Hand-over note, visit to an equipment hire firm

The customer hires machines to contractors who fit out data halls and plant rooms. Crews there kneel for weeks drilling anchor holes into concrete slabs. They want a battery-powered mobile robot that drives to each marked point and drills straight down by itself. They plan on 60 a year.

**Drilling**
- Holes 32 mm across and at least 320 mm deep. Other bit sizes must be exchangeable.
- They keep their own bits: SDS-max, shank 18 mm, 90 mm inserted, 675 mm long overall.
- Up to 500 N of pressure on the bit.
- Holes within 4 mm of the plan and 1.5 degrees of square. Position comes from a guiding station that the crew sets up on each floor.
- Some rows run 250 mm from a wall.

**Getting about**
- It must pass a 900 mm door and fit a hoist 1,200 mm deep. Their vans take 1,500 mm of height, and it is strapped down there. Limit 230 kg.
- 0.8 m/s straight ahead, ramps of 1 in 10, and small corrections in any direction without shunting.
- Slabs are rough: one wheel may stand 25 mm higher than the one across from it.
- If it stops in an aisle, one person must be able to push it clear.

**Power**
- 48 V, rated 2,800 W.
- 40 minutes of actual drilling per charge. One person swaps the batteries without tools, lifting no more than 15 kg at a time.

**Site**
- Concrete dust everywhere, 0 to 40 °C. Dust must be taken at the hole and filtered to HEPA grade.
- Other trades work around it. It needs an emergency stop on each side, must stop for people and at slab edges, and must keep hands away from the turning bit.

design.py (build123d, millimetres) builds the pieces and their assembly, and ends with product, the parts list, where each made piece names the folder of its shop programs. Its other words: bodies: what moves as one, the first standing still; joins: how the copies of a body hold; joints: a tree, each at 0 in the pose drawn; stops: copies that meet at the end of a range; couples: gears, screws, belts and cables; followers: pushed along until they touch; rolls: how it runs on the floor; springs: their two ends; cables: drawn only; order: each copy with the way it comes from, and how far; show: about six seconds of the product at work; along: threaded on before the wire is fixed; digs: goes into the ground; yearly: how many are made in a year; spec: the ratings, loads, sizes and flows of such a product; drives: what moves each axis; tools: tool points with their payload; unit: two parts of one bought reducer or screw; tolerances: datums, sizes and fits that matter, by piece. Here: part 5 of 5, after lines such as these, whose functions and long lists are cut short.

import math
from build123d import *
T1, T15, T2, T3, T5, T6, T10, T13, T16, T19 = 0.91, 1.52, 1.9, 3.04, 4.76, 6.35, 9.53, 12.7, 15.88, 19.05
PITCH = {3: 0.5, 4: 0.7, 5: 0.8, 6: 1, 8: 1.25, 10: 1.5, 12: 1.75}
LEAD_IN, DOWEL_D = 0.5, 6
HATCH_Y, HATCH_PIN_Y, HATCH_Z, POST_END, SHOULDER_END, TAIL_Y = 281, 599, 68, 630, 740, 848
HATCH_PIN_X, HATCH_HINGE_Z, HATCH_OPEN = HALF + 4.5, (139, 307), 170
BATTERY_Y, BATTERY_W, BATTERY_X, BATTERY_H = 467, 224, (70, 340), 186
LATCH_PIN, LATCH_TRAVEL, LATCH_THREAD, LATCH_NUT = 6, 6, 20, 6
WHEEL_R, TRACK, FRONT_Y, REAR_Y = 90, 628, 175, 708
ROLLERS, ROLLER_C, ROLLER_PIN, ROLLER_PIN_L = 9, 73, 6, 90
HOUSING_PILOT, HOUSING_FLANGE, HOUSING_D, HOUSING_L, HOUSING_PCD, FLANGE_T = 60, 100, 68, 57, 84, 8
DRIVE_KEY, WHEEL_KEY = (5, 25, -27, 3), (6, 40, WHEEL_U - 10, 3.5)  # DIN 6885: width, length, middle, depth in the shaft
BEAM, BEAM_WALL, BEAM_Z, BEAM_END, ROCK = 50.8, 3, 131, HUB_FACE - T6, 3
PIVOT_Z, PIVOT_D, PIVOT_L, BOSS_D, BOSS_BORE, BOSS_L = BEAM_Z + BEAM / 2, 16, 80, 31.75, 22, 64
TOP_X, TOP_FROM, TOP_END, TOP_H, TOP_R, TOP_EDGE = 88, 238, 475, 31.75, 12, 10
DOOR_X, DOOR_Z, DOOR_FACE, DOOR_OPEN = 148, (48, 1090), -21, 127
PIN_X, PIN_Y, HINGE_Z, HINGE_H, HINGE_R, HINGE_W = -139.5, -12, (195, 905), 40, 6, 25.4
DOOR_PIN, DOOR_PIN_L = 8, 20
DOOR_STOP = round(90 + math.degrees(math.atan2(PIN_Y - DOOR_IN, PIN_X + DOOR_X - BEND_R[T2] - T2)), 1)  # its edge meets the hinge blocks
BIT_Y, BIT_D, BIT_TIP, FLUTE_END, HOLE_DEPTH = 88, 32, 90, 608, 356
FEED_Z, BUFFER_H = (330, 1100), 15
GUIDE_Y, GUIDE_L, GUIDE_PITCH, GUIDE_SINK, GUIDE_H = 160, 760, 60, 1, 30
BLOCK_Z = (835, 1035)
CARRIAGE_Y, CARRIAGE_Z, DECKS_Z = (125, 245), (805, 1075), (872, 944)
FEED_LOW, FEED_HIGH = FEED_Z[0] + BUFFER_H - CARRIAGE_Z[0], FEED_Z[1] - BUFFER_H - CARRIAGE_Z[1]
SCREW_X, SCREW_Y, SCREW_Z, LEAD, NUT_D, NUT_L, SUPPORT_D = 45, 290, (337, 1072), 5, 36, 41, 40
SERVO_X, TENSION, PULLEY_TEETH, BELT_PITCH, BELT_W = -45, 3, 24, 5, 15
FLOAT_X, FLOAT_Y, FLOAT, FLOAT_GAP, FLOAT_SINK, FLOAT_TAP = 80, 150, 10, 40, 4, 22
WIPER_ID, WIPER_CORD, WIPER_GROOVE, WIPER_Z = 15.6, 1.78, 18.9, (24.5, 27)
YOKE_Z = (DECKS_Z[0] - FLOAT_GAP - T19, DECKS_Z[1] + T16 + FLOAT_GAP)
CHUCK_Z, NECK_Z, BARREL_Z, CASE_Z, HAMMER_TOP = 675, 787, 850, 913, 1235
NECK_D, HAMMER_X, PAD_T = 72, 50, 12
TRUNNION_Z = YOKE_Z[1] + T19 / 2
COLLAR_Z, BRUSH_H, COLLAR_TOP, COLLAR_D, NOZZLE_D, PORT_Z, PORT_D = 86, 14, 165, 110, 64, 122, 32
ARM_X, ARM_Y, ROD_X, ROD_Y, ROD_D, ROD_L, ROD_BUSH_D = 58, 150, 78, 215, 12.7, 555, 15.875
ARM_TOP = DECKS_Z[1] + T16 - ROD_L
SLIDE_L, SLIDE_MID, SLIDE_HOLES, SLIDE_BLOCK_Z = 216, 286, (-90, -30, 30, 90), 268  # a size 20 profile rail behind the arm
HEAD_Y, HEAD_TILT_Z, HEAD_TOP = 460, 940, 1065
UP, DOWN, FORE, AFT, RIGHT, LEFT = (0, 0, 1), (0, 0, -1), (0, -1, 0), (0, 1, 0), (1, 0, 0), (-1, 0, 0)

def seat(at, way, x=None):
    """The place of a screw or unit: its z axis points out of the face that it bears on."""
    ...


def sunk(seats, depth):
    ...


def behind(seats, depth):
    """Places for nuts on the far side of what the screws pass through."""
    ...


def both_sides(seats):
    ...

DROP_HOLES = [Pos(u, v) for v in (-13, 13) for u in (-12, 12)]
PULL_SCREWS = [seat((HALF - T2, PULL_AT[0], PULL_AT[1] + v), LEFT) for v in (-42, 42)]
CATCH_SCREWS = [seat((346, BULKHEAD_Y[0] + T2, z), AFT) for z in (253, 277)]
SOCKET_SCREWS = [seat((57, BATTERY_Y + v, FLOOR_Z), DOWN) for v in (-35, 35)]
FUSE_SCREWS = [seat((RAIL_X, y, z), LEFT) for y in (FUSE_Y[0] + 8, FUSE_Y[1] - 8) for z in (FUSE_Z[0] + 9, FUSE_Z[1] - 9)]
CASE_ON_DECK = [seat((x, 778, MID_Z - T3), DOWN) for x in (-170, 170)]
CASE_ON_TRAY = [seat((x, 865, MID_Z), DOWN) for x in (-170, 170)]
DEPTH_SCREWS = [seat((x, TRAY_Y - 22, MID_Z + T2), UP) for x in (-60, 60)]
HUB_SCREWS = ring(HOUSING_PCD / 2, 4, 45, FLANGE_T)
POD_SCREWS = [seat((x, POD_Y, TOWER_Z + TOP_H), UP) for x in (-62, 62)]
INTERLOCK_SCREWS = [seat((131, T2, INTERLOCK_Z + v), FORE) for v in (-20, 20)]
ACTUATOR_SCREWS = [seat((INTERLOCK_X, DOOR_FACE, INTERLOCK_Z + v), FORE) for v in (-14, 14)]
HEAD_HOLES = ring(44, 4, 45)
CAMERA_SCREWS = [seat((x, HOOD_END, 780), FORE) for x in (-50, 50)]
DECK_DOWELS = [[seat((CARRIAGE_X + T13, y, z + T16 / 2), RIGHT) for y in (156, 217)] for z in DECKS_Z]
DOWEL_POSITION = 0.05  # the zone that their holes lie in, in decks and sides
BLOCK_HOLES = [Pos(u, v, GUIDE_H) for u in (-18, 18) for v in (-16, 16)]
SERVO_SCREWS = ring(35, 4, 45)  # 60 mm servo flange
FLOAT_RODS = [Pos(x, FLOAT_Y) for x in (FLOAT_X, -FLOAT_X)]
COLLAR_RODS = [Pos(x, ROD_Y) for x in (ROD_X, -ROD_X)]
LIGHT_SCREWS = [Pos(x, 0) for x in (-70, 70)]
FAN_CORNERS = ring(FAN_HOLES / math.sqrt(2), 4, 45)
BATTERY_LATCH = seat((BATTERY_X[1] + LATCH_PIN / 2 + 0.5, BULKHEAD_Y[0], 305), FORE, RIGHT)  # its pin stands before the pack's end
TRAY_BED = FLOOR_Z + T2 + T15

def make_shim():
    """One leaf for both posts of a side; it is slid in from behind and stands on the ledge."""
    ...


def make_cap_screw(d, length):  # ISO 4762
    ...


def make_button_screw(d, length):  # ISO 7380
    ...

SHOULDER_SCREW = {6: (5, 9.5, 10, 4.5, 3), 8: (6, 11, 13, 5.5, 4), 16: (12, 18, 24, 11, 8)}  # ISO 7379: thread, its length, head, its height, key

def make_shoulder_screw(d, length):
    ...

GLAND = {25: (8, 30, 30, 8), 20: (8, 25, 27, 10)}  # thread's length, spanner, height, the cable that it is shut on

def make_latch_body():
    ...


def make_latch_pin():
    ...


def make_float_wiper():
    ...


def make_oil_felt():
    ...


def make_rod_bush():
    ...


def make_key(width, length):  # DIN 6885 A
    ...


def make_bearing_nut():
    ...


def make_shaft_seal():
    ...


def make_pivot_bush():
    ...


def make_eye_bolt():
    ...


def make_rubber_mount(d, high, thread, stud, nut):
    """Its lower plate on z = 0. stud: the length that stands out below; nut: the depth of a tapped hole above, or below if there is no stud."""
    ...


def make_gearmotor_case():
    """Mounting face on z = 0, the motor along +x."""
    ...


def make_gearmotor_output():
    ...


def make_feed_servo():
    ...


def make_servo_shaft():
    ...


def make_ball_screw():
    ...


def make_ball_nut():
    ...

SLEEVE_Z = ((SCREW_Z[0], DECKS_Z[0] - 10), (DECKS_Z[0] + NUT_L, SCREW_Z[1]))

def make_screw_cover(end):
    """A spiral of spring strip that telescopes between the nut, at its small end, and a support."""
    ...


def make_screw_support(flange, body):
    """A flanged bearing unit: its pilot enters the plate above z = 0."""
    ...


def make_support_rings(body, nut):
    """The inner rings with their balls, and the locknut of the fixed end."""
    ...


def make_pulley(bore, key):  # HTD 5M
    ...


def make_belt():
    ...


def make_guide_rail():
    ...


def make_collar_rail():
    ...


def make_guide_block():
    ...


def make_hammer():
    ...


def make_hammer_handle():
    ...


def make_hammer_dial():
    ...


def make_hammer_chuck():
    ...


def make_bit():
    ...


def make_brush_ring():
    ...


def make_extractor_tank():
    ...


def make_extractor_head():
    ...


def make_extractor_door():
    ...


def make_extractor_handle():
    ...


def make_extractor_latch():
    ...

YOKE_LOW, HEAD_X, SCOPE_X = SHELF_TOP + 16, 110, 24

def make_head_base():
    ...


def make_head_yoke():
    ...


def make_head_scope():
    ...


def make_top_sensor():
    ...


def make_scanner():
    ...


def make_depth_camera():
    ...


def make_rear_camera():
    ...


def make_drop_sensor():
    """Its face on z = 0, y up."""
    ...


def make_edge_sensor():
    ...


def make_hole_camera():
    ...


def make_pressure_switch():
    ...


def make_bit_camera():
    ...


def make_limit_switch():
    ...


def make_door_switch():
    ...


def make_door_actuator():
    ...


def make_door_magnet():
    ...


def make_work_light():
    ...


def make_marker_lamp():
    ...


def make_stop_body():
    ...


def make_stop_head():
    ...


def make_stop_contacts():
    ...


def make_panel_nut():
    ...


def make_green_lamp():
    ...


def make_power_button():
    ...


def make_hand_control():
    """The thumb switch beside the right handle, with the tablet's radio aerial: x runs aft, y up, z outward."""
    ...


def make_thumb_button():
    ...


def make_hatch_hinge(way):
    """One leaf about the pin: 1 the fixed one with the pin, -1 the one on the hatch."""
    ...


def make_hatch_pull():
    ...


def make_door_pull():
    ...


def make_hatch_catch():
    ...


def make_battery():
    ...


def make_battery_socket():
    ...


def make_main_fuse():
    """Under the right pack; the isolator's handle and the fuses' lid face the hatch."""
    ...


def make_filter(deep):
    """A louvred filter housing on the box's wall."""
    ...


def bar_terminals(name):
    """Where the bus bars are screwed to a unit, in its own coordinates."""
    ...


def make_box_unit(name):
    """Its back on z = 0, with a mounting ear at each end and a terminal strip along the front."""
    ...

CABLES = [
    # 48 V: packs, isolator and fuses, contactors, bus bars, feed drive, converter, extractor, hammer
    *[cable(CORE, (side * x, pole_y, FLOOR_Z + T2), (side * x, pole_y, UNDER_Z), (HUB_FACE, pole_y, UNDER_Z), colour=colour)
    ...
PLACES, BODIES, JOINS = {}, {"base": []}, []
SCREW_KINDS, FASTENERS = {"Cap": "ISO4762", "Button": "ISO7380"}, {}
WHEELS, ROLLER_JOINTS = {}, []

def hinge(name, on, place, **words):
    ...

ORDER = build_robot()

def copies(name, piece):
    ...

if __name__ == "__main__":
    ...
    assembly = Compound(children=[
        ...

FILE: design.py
        *copies("Latch body", make_latch_body()),  # Latch body
        *copies("Latch pin", make_latch_pin()),  # Latch pin
        *copies("Shim", make_shim()),  # Shim
        *copies("Shaft seal", make_shaft_seal()),  # Shaft seal
        *copies("Bearing nut", make_bearing_nut()),  # Bearing nut
        *copies("Drive key", make_key(*DRIVE_KEY[:2])),  # Drive key
        *copies("Wheel key", make_key(*WHEEL_KEY[:2])),  # Wheel key
        *copies("Screw key", make_key(4, 20)),  # Screw key
        *copies("Servo key", make_key(5, 20)),  # Servo key
        *copies("Roller pin", make_shoulder_screw(ROLLER_PIN, ROLLER_PIN_L)),  # Roller pin
        *copies("Pivot pin", make_shoulder_screw(PIVOT_D, PIVOT_L)),  # Pivot pin
        *copies("Door pin", make_shoulder_screw(DOOR_PIN, DOOR_PIN_L)),  # Door pin
        *copies("Pivot bush", make_pivot_bush()),  # Pivot bush
        *copies("Rod bush", make_rod_bush()),  # Rod bush
        *copies("Float wiper", make_float_wiper()),  # Float wiper
        *copies("Oil felt", make_oil_felt()),  # Oil felt
        *copies("Eye bolt", make_eye_bolt()),  # Eye bolt
        *copies("Rock stop", make_rubber_mount(40, 40, 8, 0, 8)),  # Rock stop
        *copies("Feed buffer", make_rubber_mount(20, BUFFER_H, 6, 9, 0)),  # Feed buffer
        *copies("Collar buffer", make_rubber_mount(10, BUFFER_H, 4, 10, 0)),  # Collar buffer
        *copies("Isolator", make_rubber_mount(20, 20, 6, 18, 6)),  # Isolator
        *copies("Gearmotor", make_gearmotor_case()),  # Gearmotor
        *copies("Gearmotor output", make_gearmotor_output()),  # Gearmotor output
        *copies("Feed servo", make_feed_servo()),  # Feed servo
        *copies("Servo shaft", make_servo_shaft()),  # Servo shaft
        *copies("Ball screw", make_ball_screw()),  # Ball screw
        *copies("Ball nut", make_ball_nut()),  # Ball nut
        *copies("Lower screw cover", make_screw_cover(0)),  # Lower screw cover
        *copies("Upper screw cover", make_screw_cover(1)),  # Upper screw cover
        *copies("Fixed support", make_screw_support(13, 28)),  # Fixed support
        *copies("Fixed support rings", make_support_rings(28, 10)),  # Fixed support rings
        *copies("Floating support", make_screw_support(7, 7)),  # Floating support
        *copies("Floating support rings", make_support_rings(7, 6)),  # Floating support rings
        *copies("Screw pulley", make_pulley(12, 4)),  # Screw pulley
        *copies("Servo pulley", make_pulley(14, 5)),  # Servo pulley
        *copies("Belt", make_belt()),  # Belt
        *copies("Guide rail", make_guide_rail()),  # Guide rail
        *copies("Guide block", make_guide_block()),  # Guide block
        *copies("Collar rail", make_collar_rail()),  # Collar rail
        *copies("Collar block", make_guide_block()),  # Collar block
        *copies("Hammer", make_hammer()),  # Hammer
        *copies("Hammer handle", make_hammer_handle()),  # Hammer handle
        *copies("Hammer dial", make_hammer_dial()),  # Hammer dial
        *copies("Hammer chuck", make_hammer_chuck()),  # Hammer chuck
        *copies("Bit", make_bit()),  # Bit
        *copies("Brush ring", make_brush_ring()),  # Brush ring
        *copies("Extractor", make_extractor_head()),  # Extractor
        *copies("Extractor tank", make_extractor_tank()),  # Extractor tank
        *copies("Extractor door", make_extractor_door()),  # Extractor door
        *copies("Extractor handle", make_extractor_handle()),  # Extractor handle
        *copies("Extractor latch", make_extractor_latch()),  # Extractor latch
        *copies("Head base", make_head_base()),  # Head base
        *copies("Head yoke", make_head_yoke()),  # Head yoke
        *copies("Head scope", make_head_scope()),  # Head scope
        *copies("Top sensor", make_top_sensor()),  # Top sensor
        *copies("Scanner", make_scanner()),  # Scanner
        *copies("Depth camera", make_depth_camera()),  # Depth camera
        *copies("Rear camera", make_rear_camera()),  # Rear camera
        *copies("Drop sensor", make_drop_sensor()),  # Drop sensor
        *copies("Edge sensor", make_edge_sensor()),  # Edge sensor
        *copies("Hole camera", make_hole_camera()),  # Hole camera
        *copies("Pressure switch", make_pressure_switch()),  # Pressure switch
        *copies("Bit camera", make_bit_camera()),  # Bit camera
        *copies("Limit switch", make_limit_switch()),  # Limit switch
        *copies("Door switch", make_door_switch()),  # Door switch
        *copies("Door actuator", make_door_actuator()),  # Door actuator
        *copies("Door magnet", make_door_magnet()),  # Door magnet
        *copies("Work light", make_work_light()),  # Work light
        *copies("Marker lamp", make_marker_lamp()),  # Marker lamp
        *copies("Stop button", make_stop_body()),  # Stop button
        *copies("Stop head", make_stop_head()),  # Stop head
        *copies("Stop contacts", make_stop_contacts()),  # Stop contacts
        *copies("Green lamp", make_green_lamp()),  # Green lamp
        *copies("Power button", make_power_button()),  # Power button
        *copies("Panel nut", make_panel_nut()),  # Panel nut
        *copies("Hand control", make_hand_control()),  # Hand control
        *copies("Thumb button", make_thumb_button()),  # Thumb button
        *copies("Hinge leaf", make_hatch_hinge(-1)),  # Hinge leaf
        *copies("Hinge pin leaf", make_hatch_hinge(1)),  # Hinge pin leaf
        *copies("Hatch pull", make_hatch_pull()),  # Hatch pull
        *copies("Door pull", make_door_pull()),  # Door pull
        *copies("Hatch catch", make_hatch_catch()),  # Hatch catch
        *copies("Battery", make_battery()),  # Battery
        *copies("Battery socket", make_battery_socket()),  # Battery socket
        *copies("Servo drive", make_box_unit("Servo drive")),  # Servo drive
        *copies("Contactor", make_box_unit("Contactor")),  # Contactor
        *copies("Main fuse", make_main_fuse()),  # Main fuse
        *copies("Load switch", make_box_unit("Load switch")),  # Load switch
        *copies("Converter", make_box_unit("Converter")),  # Converter
        *copies("Computer", make_box_unit("Computer")),  # Computer
        *copies("Router", make_box_unit("Router")),  # Router
        *copies("Safety controller", make_box_unit("Safety controller")),  # Safety controller
        *copies("Filter fan", make_filter(38)),  # Filter fan
        *copies("Outlet filter", make_filter(16)),  # Outlet filter

        *copies("Cap screw M5x10", make_cap_screw(5, 10)),  # Cap screw M5x10
        *copies("Button screw M4x8", make_button_screw(4, 8)),  # Button screw M4x8
        *copies("Button screw M5x12", make_button_screw(5, 12)),  # Button screw M5x12
        *copies("Cap screw M6x25", make_cap_screw(6, 25)),  # Cap screw M6x25
        *copies("Cap screw M5x12", make_cap_screw(5, 12)),  # Cap screw M5x12
        *copies("Cap screw M8x25", make_cap_screw(8, 25)),  # Cap screw M8x25
        *copies("Button screw M8x8", make_button_screw(8, 8)),  # Button screw M8x8
        *copies("Button screw M4x12", make_button_screw(4, 12)),  # Button screw M4x12
        *copies("Cap screw M5x18", make_cap_screw(5, 18)),  # Cap screw M5x18
        *copies("Cap screw M8x30", make_cap_screw(8, 30)),  # Cap screw M8x30
        *copies("Cap screw M6x30", make_cap_screw(6, 30)),  # Cap screw M6x30
        *copies("Cap screw M8x45", make_cap_screw(8, 45)),  # Cap screw M8x45
        *copies("Cap screw M6x16", make_cap_screw(6, 16)),  # Cap screw M6x16
        *copies("Cap screw M5x20", make_cap_screw(5, 20)),  # Cap screw M5x20
        *copies("Cap screw M4x12", make_cap_screw(4, 12)),  # Cap screw M4x12
        *copies("Cap screw M4x16", make_cap_screw(4, 16)),  # Cap screw M4x16
        *copies("Cap screw M5x16", make_cap_screw(5, 16)),  # Cap screw M5x16
        *copies("Cap screw M6x20", make_cap_screw(6, 20)),  # Cap screw M6x20
        *copies("Cap screw M6x12", make_cap_screw(6, 12)),  # Cap screw M6x12
        *copies("Cap screw M10x20", make_cap_screw(10, 20)),  # Cap screw M10x20
        *copies("Cap screw M4x8", make_cap_screw(4, 8)),  # Cap screw M4x8
        *copies("Button screw M3x6", make_button_screw(3, 6)),  # Button screw M3x6
        *copies("Cap screw M6x8", make_cap_screw(6, 8)),  # Cap screw M6x8
        *copies("Cap screw M5x8", make_cap_screw(5, 8)),  # Cap screw M5x8
        *copies("Button screw M4x6", make_button_screw(4, 6)),  # Button screw M4x6
        *copies("Button screw M8x16", make_button_screw(8, 16)),  # Button screw M8x16
        *copies("Button screw M4x10", make_button_screw(4, 10)),  # Button screw M4x10
        *copies("Button screw M6x10", make_button_screw(6, 10)),  # Button screw M6x10
        *copies("Button screw M6x16", make_button_screw(6, 16)),  # Button screw M6x16
        *copies("Cap screw M5x30", make_cap_screw(5, 30)),  # Cap screw M5x30
        *copies("Button screw M5x40", make_button_screw(5, 40)),  # Button screw M5x40
        *copies("Button screw M5x10", make_button_screw(5, 10)),  # Button screw M5x10
        *copies("Cap screw M5x25", make_cap_screw(5, 25)),  # Cap screw M5x25
        *copies("Button screw M5x8", make_button_screw(5, 8)),  # Button screw M5x8
        *copies("Button screw M5x16", make_button_screw(5, 16)),  # Button screw M5x16
        *copies("Button screw M6x12", make_button_screw(6, 12)),  # Button screw M6x12
    ])


# ======================================================================== The product
STEEL, STRONG_STEEL, SHEET_AL, PLATE_AL = "mild steel S235", "structural steel S355", "aluminium 5052-H32", "aluminium 6061-T6"
BLACK, YELLOW, GREY, DARK = "#141414 paint", "#f5b400 paint", "#55575a paint", "#2b2c2e aluminium"
# The cut edges of large sheet pieces are brushed to a break of 0.2 to 0.5 before coating, and drawn square
MADE = [
    (STRONG_STEEL, BLACK, ["Side rail", "Axle hanger", "Axle end"]),
    (STRONG_STEEL, "zinc steel", ["Right hand plate", "Left hand plate"]),
    (STEEL, BLACK, ["Right front plate", "Left front plate", "Tower seat", "Front fender", "Front bulkhead", "Rear bulkhead", "Battery floor", "Battery tray",
                    "Mid deck", "Rear deck", "Skirt", "Right front shoulder", "Left front shoulder", "Right rear shoulder", "Left rear shoulder", "Axle beam",
                    "Axle boss", "Tower foot", "Tower post", "Door jamb", "Tower gusset", "Tower ring", "Right feed ledge", "Left feed ledge",
                    "Handle", "Handle foot", "Hatch", "Nose", "Window frame"]),
    (STEEL, "blackened steel", ["Hinge block", "Hinge arm", "Tray post"]),
    (SHEET_AL, YELLOW, ["Tower shell", "Tower back", "Tower cap", "Opening trim", "Extractor tray"]),
    (SHEET_AL, BLACK, ["Door", "Right cheek", "Left cheek", "Right side cover", "Left side cover", "Dust bulkhead", "Rear wall", "Service panel", "Hood", "Hood end",
                       "Right vent panel", "Left vent panel", "Rear cover", "Scanner bracket"]),
    (SHEET_AL, GREY, ["Collar arm", "Door plate"]),
    (SHEET_AL, "aluminium", ["Front waist strip", "Rear waist strip", "Shim", "Floor frame", "Roof frame", "Bulkhead frame"]),
    (SHEET_AL, DARK, ["Electronics box", "Box lid"]),
    (PLATE_AL, DARK, ["Hub housing", "Wheel hub", "Right rail plate", "Left rail plate", "Lower cross plate", "Upper cross plate", "Carriage side", "Carriage deck",
                      "Neck yoke", "Neck cap", "Upper yoke", "Trunnion pad", "Dust collar", "Collar bridge", "Head shelf"]),
    (PLATE_AL, "#161616 aluminium", ["Top plate"]),
    (PLATE_AL, "aluminium", ["Outer spacer", "Inner spacer", "Hub cap", "Hose stub", "Roller core", "Roller spacer", "Lid post"]),
    ("copper", "tin", ["Bus bar"]),
    ("alloy steel 42CrMo4", "blackened steel", ["Wheel shaft"]),
    ("hardened shaft steel", "bright steel", ["Float rod"]),
    ("tool steel O1", "bright steel", ["Guide bush"]),
    ("stainless steel 304", "stainless steel", ["Collar rod"]),
    ("phosphor bronze", "bronze", ["Float bush"]),
    ("spring steel", "bright steel", ["Lifting spring", "Thrust spring", "Collar spring"]),
    ("TPU", "#202020 plastic", ["Roller tread"]),
    ("rubber EPDM", "black rubber", ["Floor seal", "Roof seal", "Right bulkhead seal", "Left bulkhead seal"]),
    ("PC", "clear", ["Window"]),
    ("FR4", "green plastic", ["IO board"]),
]


def thread(male, d, start, end, pitch=None):
    return {"male": male, "d": d, "pitch": pitch or PITCH[d], "from": [round(v, 3) for v in start], "to": [round(v, 3) for v in end]}


def tapped(seats, d, depth):
    return [thread(False, d, s.position, (s * Pos(0, 0, -depth)).position) for s in seats]


def axial(male, d, z0, z1, pitch=None):
    return [thread(male, d, (0, 0, z0), (0, 0, z1), pitch)]


def bought(name, material, finish, grams, threads=None, **words):
    return {"bought": name, "material": material, "finish": finish, "grams": grams, **({"threads": threads} if threads else {}), **words}


def shoulder_screw(d, length, grams):
    size, long = SHOULDER_SCREW[d][:2]
    return bought(f"ISO 7379 socket shoulder screw, shoulder {d} x {length}, thread M{size}", "alloy steel 12.9", "blackened steel", grams, axial(True, size, -length, -length - long))


def parallel_key(width, length):
    return bought(f"parallel key DIN6885 A {width} x {width} x {length}, steel C45", "steel C45", "bright steel", round(width * width * length * 0.0075, 1))


def box_unit(title, grams, threads=None):
    return bought(title, "aluminium", "#8c9094 plastic", grams, threads)


PLASTIC, CASE = "#161616 plastic", "#232426 plastic"
GEARMOTOR = "servo gearmotor 48 V 200 W, right-angle planetary gearbox 30:1, hollow output 16, with 24 V brake, 17-bit encoder and M17 hybrid socket"
SERVO = "servo motor 48 V 400 W 1.27 Nm, 60 mm flange, with brake and multi-turn absolute encoder"
BALL_SCREW = "ball screw and nut 20 x 5, thread 735 long, with wipers and a lubricant store, 15.2 kN"
GUIDE = "profile rail and carriage 20, standard, 760 long, with double wipers, scrapers and hole caps, 17.8 kN"
SLIDE_GUIDE = f"profile rail and carriage 20, tapped from below, {SLIDE_L} long, with double wipers and scrapers, 17.8 kN"
ROLLER_BEARING = "sealed ball bearing 606-2RS EE, 6 x 17 x 6, extended inner ring, 2.2 kN, 0.84 kN static"
FIXED, FLOATING = "flanged screw support FK15, paired angular-contact bearings with locknut", "flanged screw support FF15, floating ball bearing"
HAMMER = "SDS-max rotary hammer, brushless motor 48 V 1500 W, 10 J, with slip clutch"
EXTRACTOR = "HEPA dust extractor 48 V 600 W with blower, filter, bin and inlet tapping"
HEAD = "pan and tilt optical tracking head 24 V 25 W with servo motors and encoders"
STOP = "emergency stop button 22 mm on a raised yellow collar, 40 mm head, twist release, 2 NC"
CONTROL = "hold-to-run thumb switch 24 V, two contacts, with radio aerial"
LATCH = "index plunger M12x1.5, pin 6, travel 6, with rest position"
HATCH_HINGE = "flap hinge 48 x 39, pin 4, black steel"
PANEL_THREAD = lambda length: axial(True, 22, 0, -length, 1.5)
BOUGHT = {
    "Bearing outer ring": {"bought": "BEARING 6205"},
    "Bearing inner ring": {"bought": "BEARING 6205"},
    "Lock nut M5": {"bought": "ISO7040 M5"},
    "Lock nut M8": {"bought": "ISO7040 M8"},
    "Lock nut M12": {"bought": "ISO7040 M12"},
    "Thin nut M12": {"bought": "ISO4035 M12x1.5"},
    **{f"Clinch nut M{d}": {"bought": f"CLINCH M{d}"} for d in (4, 5, 6)},
    "Standoff": {"bought": "STANDOFF M3x10"},
    "Dowel": {"bought": "ISO2338 8x16"},
    **{f"Dowel 6x{length}": {"bought": f"ISO2338 6x{length}"} for length in (12, 20)},
    "Roller outer ring": bought(ROLLER_BEARING, "bearing steel", "bright steel", 4),
    "Roller inner ring": bought(ROLLER_BEARING, "bearing steel", "bright steel", 2),
    "Float wiper": {"bought": f"ORING {WIPER_ID}x{WIPER_CORD}", "material": "rubber NBR", "finish": "black rubber"},
    "Oil felt": bought("oil-soaked felt tube 16 x 26, cut to length", "felt", "grey felt", 10),
    "Set screw M5x6": {"bought": "ISO4026 M5x6"},
    "Large washer M6": bought("large or penny washer ISO7093 M6, 18 x 1.6, zinc steel", "mild steel", "zinc steel", 2.8),
    "Circlip": bought("bore circlip DIN 472 52 x 2, groove 55 x 2.15", "spring steel", "blackened spring steel", 8.8),
    "Grommet": bought("rubber grommet for a 25 mm hole, 25 x 19, 2 mm panel", "rubber", "black rubber", 3, flexible=True),
    "Hose grommet": bought("rubber grommet for a 50 mm hole, 50 x 44, 2 mm panel", "rubber", "black rubber", 7, flexible=True),
    "Hose cuff": bought("antistatic rubber cuff for a 32 mm vacuum hose", "rubber", "black rubber", 20),
    "Lid gasket": bought("self-adhesive EPDM foam tape 10 x 6", "foam", "black rubber", 12),
    "Gland M25": bought("nylon cable gland M25 x 1.5 with a slit insert, without locknut, passes a 21 mm plug, shut on an 8 mm cable", "PA6", PLASTIC, 19, axial(True, 25, 0, -GLAND[25][0], 1.5)),
    "Gland M20": bought("nylon cable gland M20 x 1.5 without locknut, shut on a 10 mm cable", "PA6", PLASTIC, 12.8, axial(True, 20, 0, -GLAND[20][0], 1.5)),
    "Gland nut M25": bought("nylon locknut M25 x 1.5", "PA6", PLASTIC, 3, axial(False, 25, 0, 6, 1.5)),
    "Gland nut M20": bought("nylon locknut M20 x 1.5", "PA6", PLASTIC, 2, axial(False, 20, 0, 6, 1.5)),
    "Cable clip": bought("P-clip 10 mm, band 12 wide, rubber-lined steel, M5", "mild steel", "zinc steel", 6.5),
    "Latch body": bought(LATCH, "mild steel", "zinc steel", 16, axial(True, 12, -1, -LATCH_THREAD, 1.5)),
    "Latch pin": bought(LATCH, "steel pin with a PA6 knob", PLASTIC, 16),
    "Shaft seal": bought("rotary shaft seal 35 x 52 x 7, type A, nbr", "rubber", "black rubber", 18),
    "Bearing nut": bought("self-locking bearing nut KM5, M25 x 1.5", "steel C45", "blackened steel", 28, axial(False, 25, 0, -7, 1.5)),
    "Drive key": parallel_key(*DRIVE_KEY[:2]),
    "Wheel key": parallel_key(*WHEEL_KEY[:2]),
    "Screw key": parallel_key(4, 20),
    "Servo key": parallel_key(5, 20),
    "Roller pin": shoulder_screw(ROLLER_PIN, ROLLER_PIN_L, 23),
    "Pivot pin": shoulder_screw(PIVOT_D, PIVOT_L, 175),
    "Door pin": shoulder_screw(DOOR_PIN, DOOR_PIN_L, 15),
    "Pivot bush": bought("flanged sintered bush 16 x 22 x 16, flange 28 x 3", "sintered bronze", "bronze", 24),
    "Rod bush": bought("flanged oil-filled sintered bush 1/2 x 5/8 x 11/16 inch, flange 3/4 x 1/16", "sintered bronze", "bronze", 9),
    "Eye bolt": bought("eye bolt M8 x 16, stainless steel A2", "stainless steel 304", "stainless steel", 48, axial(True, 8, 0, -16)),
    "Rock stop": bought("rubber buffer 40 x 40 M8, one tapped hole", "rubber", "black rubber", 78, axial(False, 8, 0, 8)),
    "Feed buffer": bought("urethane buffer 20 x 15 M6, one stud", "rubber", "black rubber", 12, axial(True, 6, 0, -9)),
    "Collar buffer": bought("rubber buffer 10 x 15 M4, one stud", "rubber", "black rubber", 3, axial(True, 4, 0, -10)),
    "Isolator": bought("rubber buffer mount 20 x 20 M6, stud 18 mm and tapped hole", "rubber", "black rubber", 20, axial(True, 6, 0, -18) + axial(False, 6, 20, 14)),
    "Gearmotor": bought(GEARMOTOR, "aluminium", CASE, 2900, tapped(sunk(HUB_SCREWS, FLANGE_T), 6, 15)),
    "Gearmotor output": bought(GEARMOTOR, "steel C45", "bright steel", 190),
    "Feed servo": bought(SERVO, "aluminium", CASE, 1600, tapped(SERVO_SCREWS, 5, 12)),
    "Servo shaft": bought(SERVO, "steel C45", "bright steel", 85),
    "Ball screw": bought(BALL_SCREW, "bearing steel", "bright steel", 1750),
    "Ball nut": bought(BALL_SCREW, "bearing steel", "grey steel", 338),
    **{f"{name} screw cover": bought("telescopic spiral spring cover 28 x 40, 50 to 650 long, with its centring rings", "spring steel", "blackened spring steel", 330) for name in ("Lower", "Upper")},
    "Fixed support": bought(FIXED, "steel C45", "blackened steel", 290),
    "Fixed support rings": bought(FIXED, "bearing steel", "bright steel", 100),
    "Floating support": bought(FLOATING, "steel C45", "blackened steel", 130),
    "Floating support rings": bought(FLOATING, "bearing steel", "bright steel", 30),
    **{f"{name} pulley": bought(f"timing pulley HTD 5M, 24 teeth, 15 mm belt, bore {d} with keyway", "aluminium 6061", "aluminium", 55, [thread(False, 5, (0, 13.5, 4), (0, d / 2, 4))])
       for name, d in (("Screw", 12), ("Servo", 14))},
    "Belt": bought("timing belt round-tooth 5 mm, 15 wide, endless, 300 long, 60 teeth", "rubber", "black rubber", 15, flexible=True),
    "Guide rail": bought(GUIDE, "bearing steel", "ground steel", 1680),
    "Guide block": bought(GUIDE, "bearing steel", "ground steel", 300, tapped(BLOCK_HOLES, 5, 8)),
    "Collar rail": bought(SLIDE_GUIDE, "bearing steel", "ground steel", 475, tapped(behind([Pos(x, 0) for x in SLIDE_HOLES], 0), 6, 10)),
    "Collar block": bought(SLIDE_GUIDE, "bearing steel", "ground steel", 300, tapped(BLOCK_HOLES, 5, 8)),
    "Hammer": bought(HAMMER, "PA6-GF30", "#f0a010 plastic", 6300, tapped(both_sides([seat((HAMMER_X, 0, TRUNNION_Z), RIGHT)]), 8, 18)),
    "Hammer handle": bought(HAMMER, "PA6-GF30", PLASTIC, 400),
    "Hammer dial": bought(HAMMER, "PA6-GF30", PLASTIC, 15),
    "Hammer chuck": bought(HAMMER, "alloy steel 42CrMo4", PLASTIC, 1100),
    "Bit": bought("SDS-max carbide drill bit 32 x 675", "tool steel", "bright steel", 2450),
    "Brush ring": bought("strip brush ring 64 x 50 x 14, nylon bristles", "PA6", PLASTIC, 12),
    "Extractor": bought(EXTRACTOR, "PP", PLASTIC, 6200, tapped(sunk(CASE_ON_DECK, T3 + T2) + sunk(CASE_ON_TRAY, T2), 6, 14)),
    "Extractor tank": bought(EXTRACTOR, "PP", PLASTIC, 4200),
    "Extractor door": bought(EXTRACTOR, "PP", "#f0a010 plastic", 90),
    "Extractor handle": bought(EXTRACTOR, "PP", CASE, 320),
    "Extractor latch": bought(EXTRACTOR, "PP", "#77787a plastic", 35),
    "Head base": bought(HEAD, "aluminium", PLASTIC, 700, tapped(behind(HEAD_HOLES, 0), 5, 12)),
    "Head yoke": bought(HEAD, "aluminium", PLASTIC, 2200),
    "Head scope": bought(HEAD, "aluminium", CASE, 900),
    "Top sensor": bought("localisation sensor with inclinometer 24 V 8 W", "aluminium", PLASTIC, 900, tapped(sunk(POD_SCREWS, TOP_H), 5, 12)),
    "Scanner": bought("safety laser scanner 24 V 4 W, 275 degrees", "aluminium", PLASTIC, 350, tapped([seat((x, 0, 0), DOWN) for x in (-28, 28)], 5, 10)),
    "Depth camera": bought("stereo depth camera 24 V 4 W", "aluminium", PLASTIC, 220, tapped(sunk(DEPTH_SCREWS, T2), 4, 10)),
    "Rear camera": bought("housed camera 24 V 3 W", "aluminium", "#f5b400 plastic", 260, tapped(sunk(CAMERA_SCREWS, T2), 4, 10)),
    "Drop sensor": bought("time-of-flight drop sensor 24 V 1 W", "ABS", PLASTIC, 60, tapped(DROP_HOLES, 5, 10)),
    "Edge sensor": bought("safety time-of-flight edge sensor 24 V 1 W, 30 degree field, two channels, chainable", "ABS", PLASTIC, 45),
    "Hole camera": bought("hole camera with lamp 24 V 5 W", "aluminium", CASE, 320),
    "Pressure switch": bought("vacuum switch 24 V with a low and a high set point, 6 mm push-in port", "ABS", "#45474a plastic", 240),
    "Bit camera": bought("bit camera with lamp bar 24 V 5 W", "aluminium", CASE, 420),
    "Limit switch": bought("inductive proximity switch 24 V, 8 mm on any metal", "ABS", PLASTIC, 30),
    "Door switch": bought("coded door safety switch 24 V", "ABS", PLASTIC, 30, tapped(sunk(INTERLOCK_SCREWS, T5), 4, 10)),
    "Door actuator": bought("coded actuator for the safety sensor on the jamb, 10 mm reach", "ABS", PLASTIC, 15, tapped(sunk(ACTUATOR_SCREWS, T2), 4, 10)),
    "Door magnet": bought("magnetic catch 50 x 18, 15 N", "ferrite magnet", PLASTIC, 60, tapped([Pos(0, v, -T2 - T3) for v in (-16, 16)], 4, 10)),
    "Work light": bought("LED work light 24 V 6 W", "aluminium", CASE, 210, tapped(sunk(LIGHT_SCREWS, T2 + T3), 4, 10)),
    "Marker lamp": bought("amber LED marker lamp 24 V 1 W", "PC", "#ffaa00 plastic", 35),
    "Stop button": bought(STOP, "PA6", "#f5c400 plastic", 22, PANEL_THREAD(14)),
    "Stop head": bought(STOP, "PA6", "#d81820 plastic", 16),
    "Stop contacts": bought(STOP, "PA6", "grey plastic", 28),
    "Green lamp": bought("signal lamp 22 mm, LED, 24 V DC, green", "PC", "#19e03c plastic", 20, PANEL_THREAD(27)),
    "Power button": bought("latching push button 22 mm, 24 V, two contacts, stainless", "stainless steel 304", "stainless steel", 40, PANEL_THREAD(14)),
    "Panel nut": bought("panel nut M22 x 1.5", "PA6", PLASTIC, 2, axial(False, 22, -T2, -T2 - 6, 1.5)),
    "Hand control": bought(CONTROL, "ABS", PLASTIC, 190),
    "Thumb button": bought(CONTROL, "ABS", "#d81820 plastic", 3),
    "Hinge leaf": bought(HATCH_HINGE, "mild steel", BLACK, 32),
    "Hinge pin leaf": bought(HATCH_HINGE, "mild steel", BLACK, 38),
    "Hatch pull": bought("recessed pull 100 x 26, holes 84 apart", "PA6", CASE, 22, tapped(sunk(PULL_SCREWS, T2), 4, 6)),
    "Door pull": bought("bridge handle, holes 64 apart", "PA6", PLASTIC, 16, tapped(behind([Pos(u, 0) for u in (-32, 32)], 0), 4, 10)),
    "Hatch catch": bought("magnetic catch 44 x 28, 30 N", "ferrite magnet", PLASTIC, 80, tapped(sunk(CATCH_SCREWS, T2), 4, 10)),
    "Battery": bought("lithium iron phosphate battery pack 48 V 1.2 kWh, with protection board and thermistor", "aluminium", CASE, 12500),
    "Battery socket": bought("blind-mate battery socket 48 V 120 A, its tapered insert floating by 2 mm", "PA6", "grey plastic", 220, tapped(sunk(SOCKET_SCREWS, T2), 5, 12)),
    "Servo drive": box_unit("servo drive 48 V 15 A, 30 A peak, with its own fuse, CANopen, brake output and release input, safe torque off", 380, tapped(bar_terminals("Servo drive"), 4, 8)),
    "Contactor": box_unit("DC contactor 48 V 100 A, coil 24 V, with mirror contact and switched precharge", 330),
    "Main fuse": bought("sealed battery isolator 48 V 125 A, a pole for each pack, lockable, with an 80 A slow fuse and a 10 A fuse", "PA6", CASE, 600, tapped(sunk(FUSE_SCREWS, T5), 5, 10)),
    "Load switch": box_unit("solid-state load switch 48 V, channels of 50 A (100 A for 5 s) and 20 A, with current sensing, electronic fuses and CAN", 320, tapped(bar_terminals("Load switch"), 4, 8)),
    "Converter": box_unit("DC converter 48 V to 24 V 10 A with buffer and remote on/off", 420),
    "Computer": box_unit("fanless computer 24 V 25 W with network switch and CAN", 900),
    "Router": box_unit("wireless router 24 V 5 W", 160),
    "Safety controller": box_unit("two-channel safety controller 24 V with speed monitoring", 260),
    "Filter fan": bought("filter fan 80 mm, 24 V 4 W, IP54, 25 m3/h with its mat", "ABS", PLASTIC, 150, tapped(behind(FAN_CORNERS, 0), 4, 10)),
    "Outlet filter": bought("outlet filter 80 mm, IP54, with its mat", "ABS", PLASTIC, 50, tapped(behind(FAN_CORNERS, 0), 4, 10)),
}

FEED_NEWTONS = round(1.27 * 2 * math.pi / LEAD * 1000 * 0.88, -2)  # the servo's rated torque through belt and screw
SPINDLE_AT, TIP = Pos(0, BIT_Y, CHUCK_Z), [0, BIT_Y, BIT_TIP]
SQUEEZE = 5  # of the cradle's springs under a working thrust of 300 N
FULL_DEPTH = -BIT_TIP - HOLE_DEPTH - SQUEEZE


def slide(name, on, at, axis, span, **words):
    return {"name": name, "type": "slide", "on": on, "moves": name, "at": at, "axis": axis, "range": span, **words}


def coil_spring(name, k, rods, low, high):
    x, y, _ = rods[k].position
    return {"copy": f"{name}-{k + 1}", "from": [low[0], [x, y, low[1]]], "to": [high[0], [x, y, high[1]]]}


def dowel_bores(seats):
    return {"features": [{"at": [round(v, 3) for v in s.position], "size": "H7", "position": DOWEL_POSITION} for s in sunk(seats, DOWEL_D)]}


product = {
    "name": "Autonomous downward drilling robot",
    "yearly": 60,
    "pieces": {**{name: {"folder": name.lower().replace(" ", "_"), "material": material, "finish": finish} for material, finish, names in MADE for name in names}, **BOUGHT, **FASTENERS},
    "bodies": BODIES,
    "joins": JOINS,
    "joints": [
        hinge("axle", "base", seat((0, REAR_Y, PIVOT_Z), AFT), range=[-ROCK, ROCK], holds_by="load"),
        *[wheel["joint"] for wheel in WHEELS.values()],
        *ROLLER_JOINTS,
        {**slide("feed", "base", [0, GUIDE_Y, BLOCK_Z[0]], UP, [FEED_LOW, FEED_HIGH]), "moves": "carriage"},
        hinge("screw", "base", Pos(SCREW_X, SCREW_Y, FEED_Z[1])),
        hinge("servo rotor", "base", Pos(SERVO_X, SCREW_Y, FEED_Z[1])),
        slide("cradle", "carriage", [FLOAT_X, FLOAT_Y, DECKS_Z[0]], UP, [-FLOAT, FLOAT]),
        hinge("spindle", "cradle", SPINDLE_AT),
        slide("collar", "base", [0, ARM_Y, SLIDE_BLOCK_Z], UP, [-COLLAR_Z, FEED_HIGH]),
        hinge("head pan", "base", Pos(0, HEAD_Y, YOKE_LOW), range=[-135, 135]),
        hinge("head tilt", "head pan", seat((0, HEAD_Y, HEAD_TILT_Z), RIGHT), range=[-20, 60]),
        hinge("door", "base", Pos(PIN_X, PIN_Y, HINGE_Z[0] + HINGE_H), range=[DOOR_OPEN - DOOR_STOP, DOOR_OPEN], holds_by="hand"),
        *[hinge(f"{name} hatch", "base", seat((side * HATCH_PIN_X, HATCH_PIN_Y, HATCH_HINGE_Z[0]), (0, 0, side)), range=[0, HATCH_OPEN], holds_by="hand") for name, side in (("right", 1), ("left", -1))],
        *[slide(f"{name} latch", "base", list(place.position), FORE, [0, LATCH_TRAVEL]) for name, place in zip(("right", "left"), both_sides([BATTERY_LATCH]))],
        *[slide(f"{name} battery", "base", [side * BATTERY_X[1], BATTERY_Y, TRAY_BED], (side, 0, 0), [0, 300], comes_out=True, after={f"{name} hatch": 120, f"{name} latch": LATCH_TRAVEL})
          for name, side in (("right", 1), ("left", -1))],
    ],
    "stops": [
        {"joint": "feed", "at": FEED_HIGH, "between": ["Carriage side-1", "Feed buffer-3"]},
        {"joint": "feed", "at": FEED_LOW, "between": ["Carriage side-1", "Feed buffer-1"]},
        {"joint": "cradle", "at": FLOAT, "between": ["Neck yoke-1", "Float bush-1"]},
        {"joint": "cradle", "at": -FLOAT, "between": ["Upper yoke-1", "Float bush-3"]},
        {"joint": "collar", "at": -COLLAR_Z, "between": ["Collar arm-1", "Collar buffer-1"]},
        {"joint": "axle", "at": ROCK, "between": ["Axle beam-1", "Rock stop-1"]},
        {"joint": "axle", "at": -ROCK, "between": ["Axle beam-1", "Rock stop-2"]},
        {"joint": "door", "at": DOOR_OPEN, "between": ["Door magnet-1", "Door jamb-1"]},
    ],
    "couples": [
        {"follows": "screw", "drive": "feed", "ratio": -360 / LEAD, "between": ["Ball screw-1", "Ball nut-1"], "unit": True},
        {"follows": "servo rotor", "drive": "screw", "between": ["Servo pulley-1", "Screw pulley-1"], "belt": "Belt-1"},
    ],
    "followers": [{"joint": "collar", "between": ["Large washer M6-2", "Carriage deck-2"], "toward": -1}],  # it hangs on the carriage until it lands
    "springs": [
        *[coil_spring("Thrust spring", k, FLOAT_RODS, ("cradle", YOKE_Z[0] + T19), ("carriage", DECKS_Z[0])) for k in range(2)],
        *[coil_spring("Lifting spring", k, FLOAT_RODS, ("carriage", DECKS_Z[1] + T16), ("cradle", YOKE_Z[1])) for k in range(2)],
        *[coil_spring("Collar spring", k, COLLAR_RODS, ("collar", ARM_TOP), ("carriage", DECKS_Z[0])) for k in range(2)],
        {"copy": "Lower screw cover-1", "from": ["base", [SCREW_X, SCREW_Y, SLEEVE_Z[0][0]]], "to": ["carriage", [SCREW_X, SCREW_Y, SLEEVE_Z[0][1]]]},
        {"copy": "Upper screw cover-1", "from": ["carriage", [SCREW_X, SCREW_Y, SLEEVE_Z[1][0]]], "to": ["base", [SCREW_X, SCREW_Y, SLEEVE_Z[1][1]]]},
    ],
    # The four wheels are driven apart, so the robot also moves sideways and turns on the spot
    "rolls": {"along": AFT, "wheels": [[name, *wheel["treads"]] for name, wheel in WHEELS.items()]},
    "drives": [
        *[{"joint": name, "by": wheel["by"], "rated": 17, "peak": 50, "speed": 600, "brake": True} for name, wheel in WHEELS.items()],
        {"joint": "feed", "by": ["Feed servo-1", "Servo shaft-1"], "rated": FEED_NEWTONS, "peak": 3 * FEED_NEWTONS, "speed": 100, "brake": True},  # the drive limits the thrust to 500 N
        {"joint": "spindle", "by": ["Hammer-1", "Hammer chuck-1"], "rated": 25, "peak": 60, "speed": 1800},  # it also strikes 45 times a second
        {"joint": "head pan", "by": ["Head base-1", "Head yoke-1"], "rated": 2, "peak": 4, "speed": 90},
        {"joint": "head tilt", "by": ["Head yoke-1", "Head scope-1"], "rated": 1, "peak": 2, "speed": 90},
    ],
    # Two round dowels set each deck to each side, so their holes are reamed through jig-ground bushes and gauged for position
    "tolerances": {
        "Carriage side": dowel_bores(DECK_DOWELS[0] + DECK_DOWELS[1]),
        "Carriage deck": dowel_bores(both_sides([Pos(-T13, 0, -DECKS_Z[0]) * s for s in DECK_DOWELS[0]])),
    },
    "tools": [{"on": "Bit-1", "at": TIP, "payload_kg": 0}],
    "digs": ["Bit-1"],
    # Supply rails
    # 48 V, 80 A: two packs in their sockets, then the lockable isolator and main fuse behind the right hatch, two contactors in series and two bus bars of 36 mm2.
    #   Plus and minus are single cores of 16 mm2 (100 A); drilling draws 56 A, driving 24 A and 68 A peak. The wheels stand while it drills.
    #   On the bars: four wheel drives (6 A, 17 A peak), the feed drive (11 A, 30 A peak, by two cores of 6 mm2), each with its own fuse and one orange cable
    #   for motor, brake and encoder, and the load switch, which runs the hammer (32 A, 77 A until its clutch slips; 2 x 4 mm2) and the extractor (13 A; 2 x 2.5 mm2).
    # 48 V, 10 A: the isolator's second fuse, by 2 x 1.5 mm2 to the converter. The power button switches the converter on; off, it warns the I/O board,
    #   and the buffer carries the computer's shutdown.
    # 24 V, 10 A: the converter. It feeds the computer (with the head's optics, top sensor, depth, rear, hole and bit cameras, and the router, whose aerial is on the
    #   right handle) and the safety controller, and through that the filter fan, the I/O board, the brakes and the head's motors.
    # Safety controller. Inputs: stop buttons, door switch, a scanner at each end, an edge sensor at each corner, the nose's drop sensor, thumb switch.
    #   Outputs: each contactor's coil, safe torque off on all five drives, which sets the brakes, and the supply of the head's motors.
    #   It keeps sideways travel and turning under 0.3 m/s. While the thumb switch is held it lifts the wheel brakes, so that a stopped robot can be pushed.
    # 24 V, 2 A: the I/O board's fuse. Outputs: two green lamps, two chains of marker lamps, work light.
    #   Inputs: two limit switches, the two drop sensors beside the door, pressure switch, thumb switch, power button.
    # CAN runs from the computer through the five drives and the load switch to the I/O board, and is terminated at both ends.
    # All other cables carry the cores of their load out and back, and end in keyed plugs; the frame carries no current, and nothing on board is above 60 V.
    "cables": CABLES,
    "order": ORDER,
    "show": [
        {"move": {"feed": -COLLAR_Z, "spindle": -360, "head pan": 50, "head tilt": 20}, "seconds": 0.6, "steady": True},
        {"move": {"feed": FULL_DEPTH, "cradle": SQUEEZE, "spindle": -2160}, "seconds": 1.8, "steady": True},
        {"move": {"feed": -COLLAR_Z, "cradle": 0, "spindle": -2880}, "seconds": 0.9, "steady": True},
        {"move": {"feed": 0}, "seconds": 0.4},
        {"move": {"door": DOOR_OPEN}, "seconds": 0.8},
        {"move": {"roll": 500, "head pan": -60, "head tilt": 0}, "seconds": 1.5},
    ],
    "spec": {
        "grams": 180000,
        "volts": 48,
        "watts": 2800,
        "loads": [{"on": "Bit-1", "newtons": 500, "way": UP, "at": TIP}],
    },
}
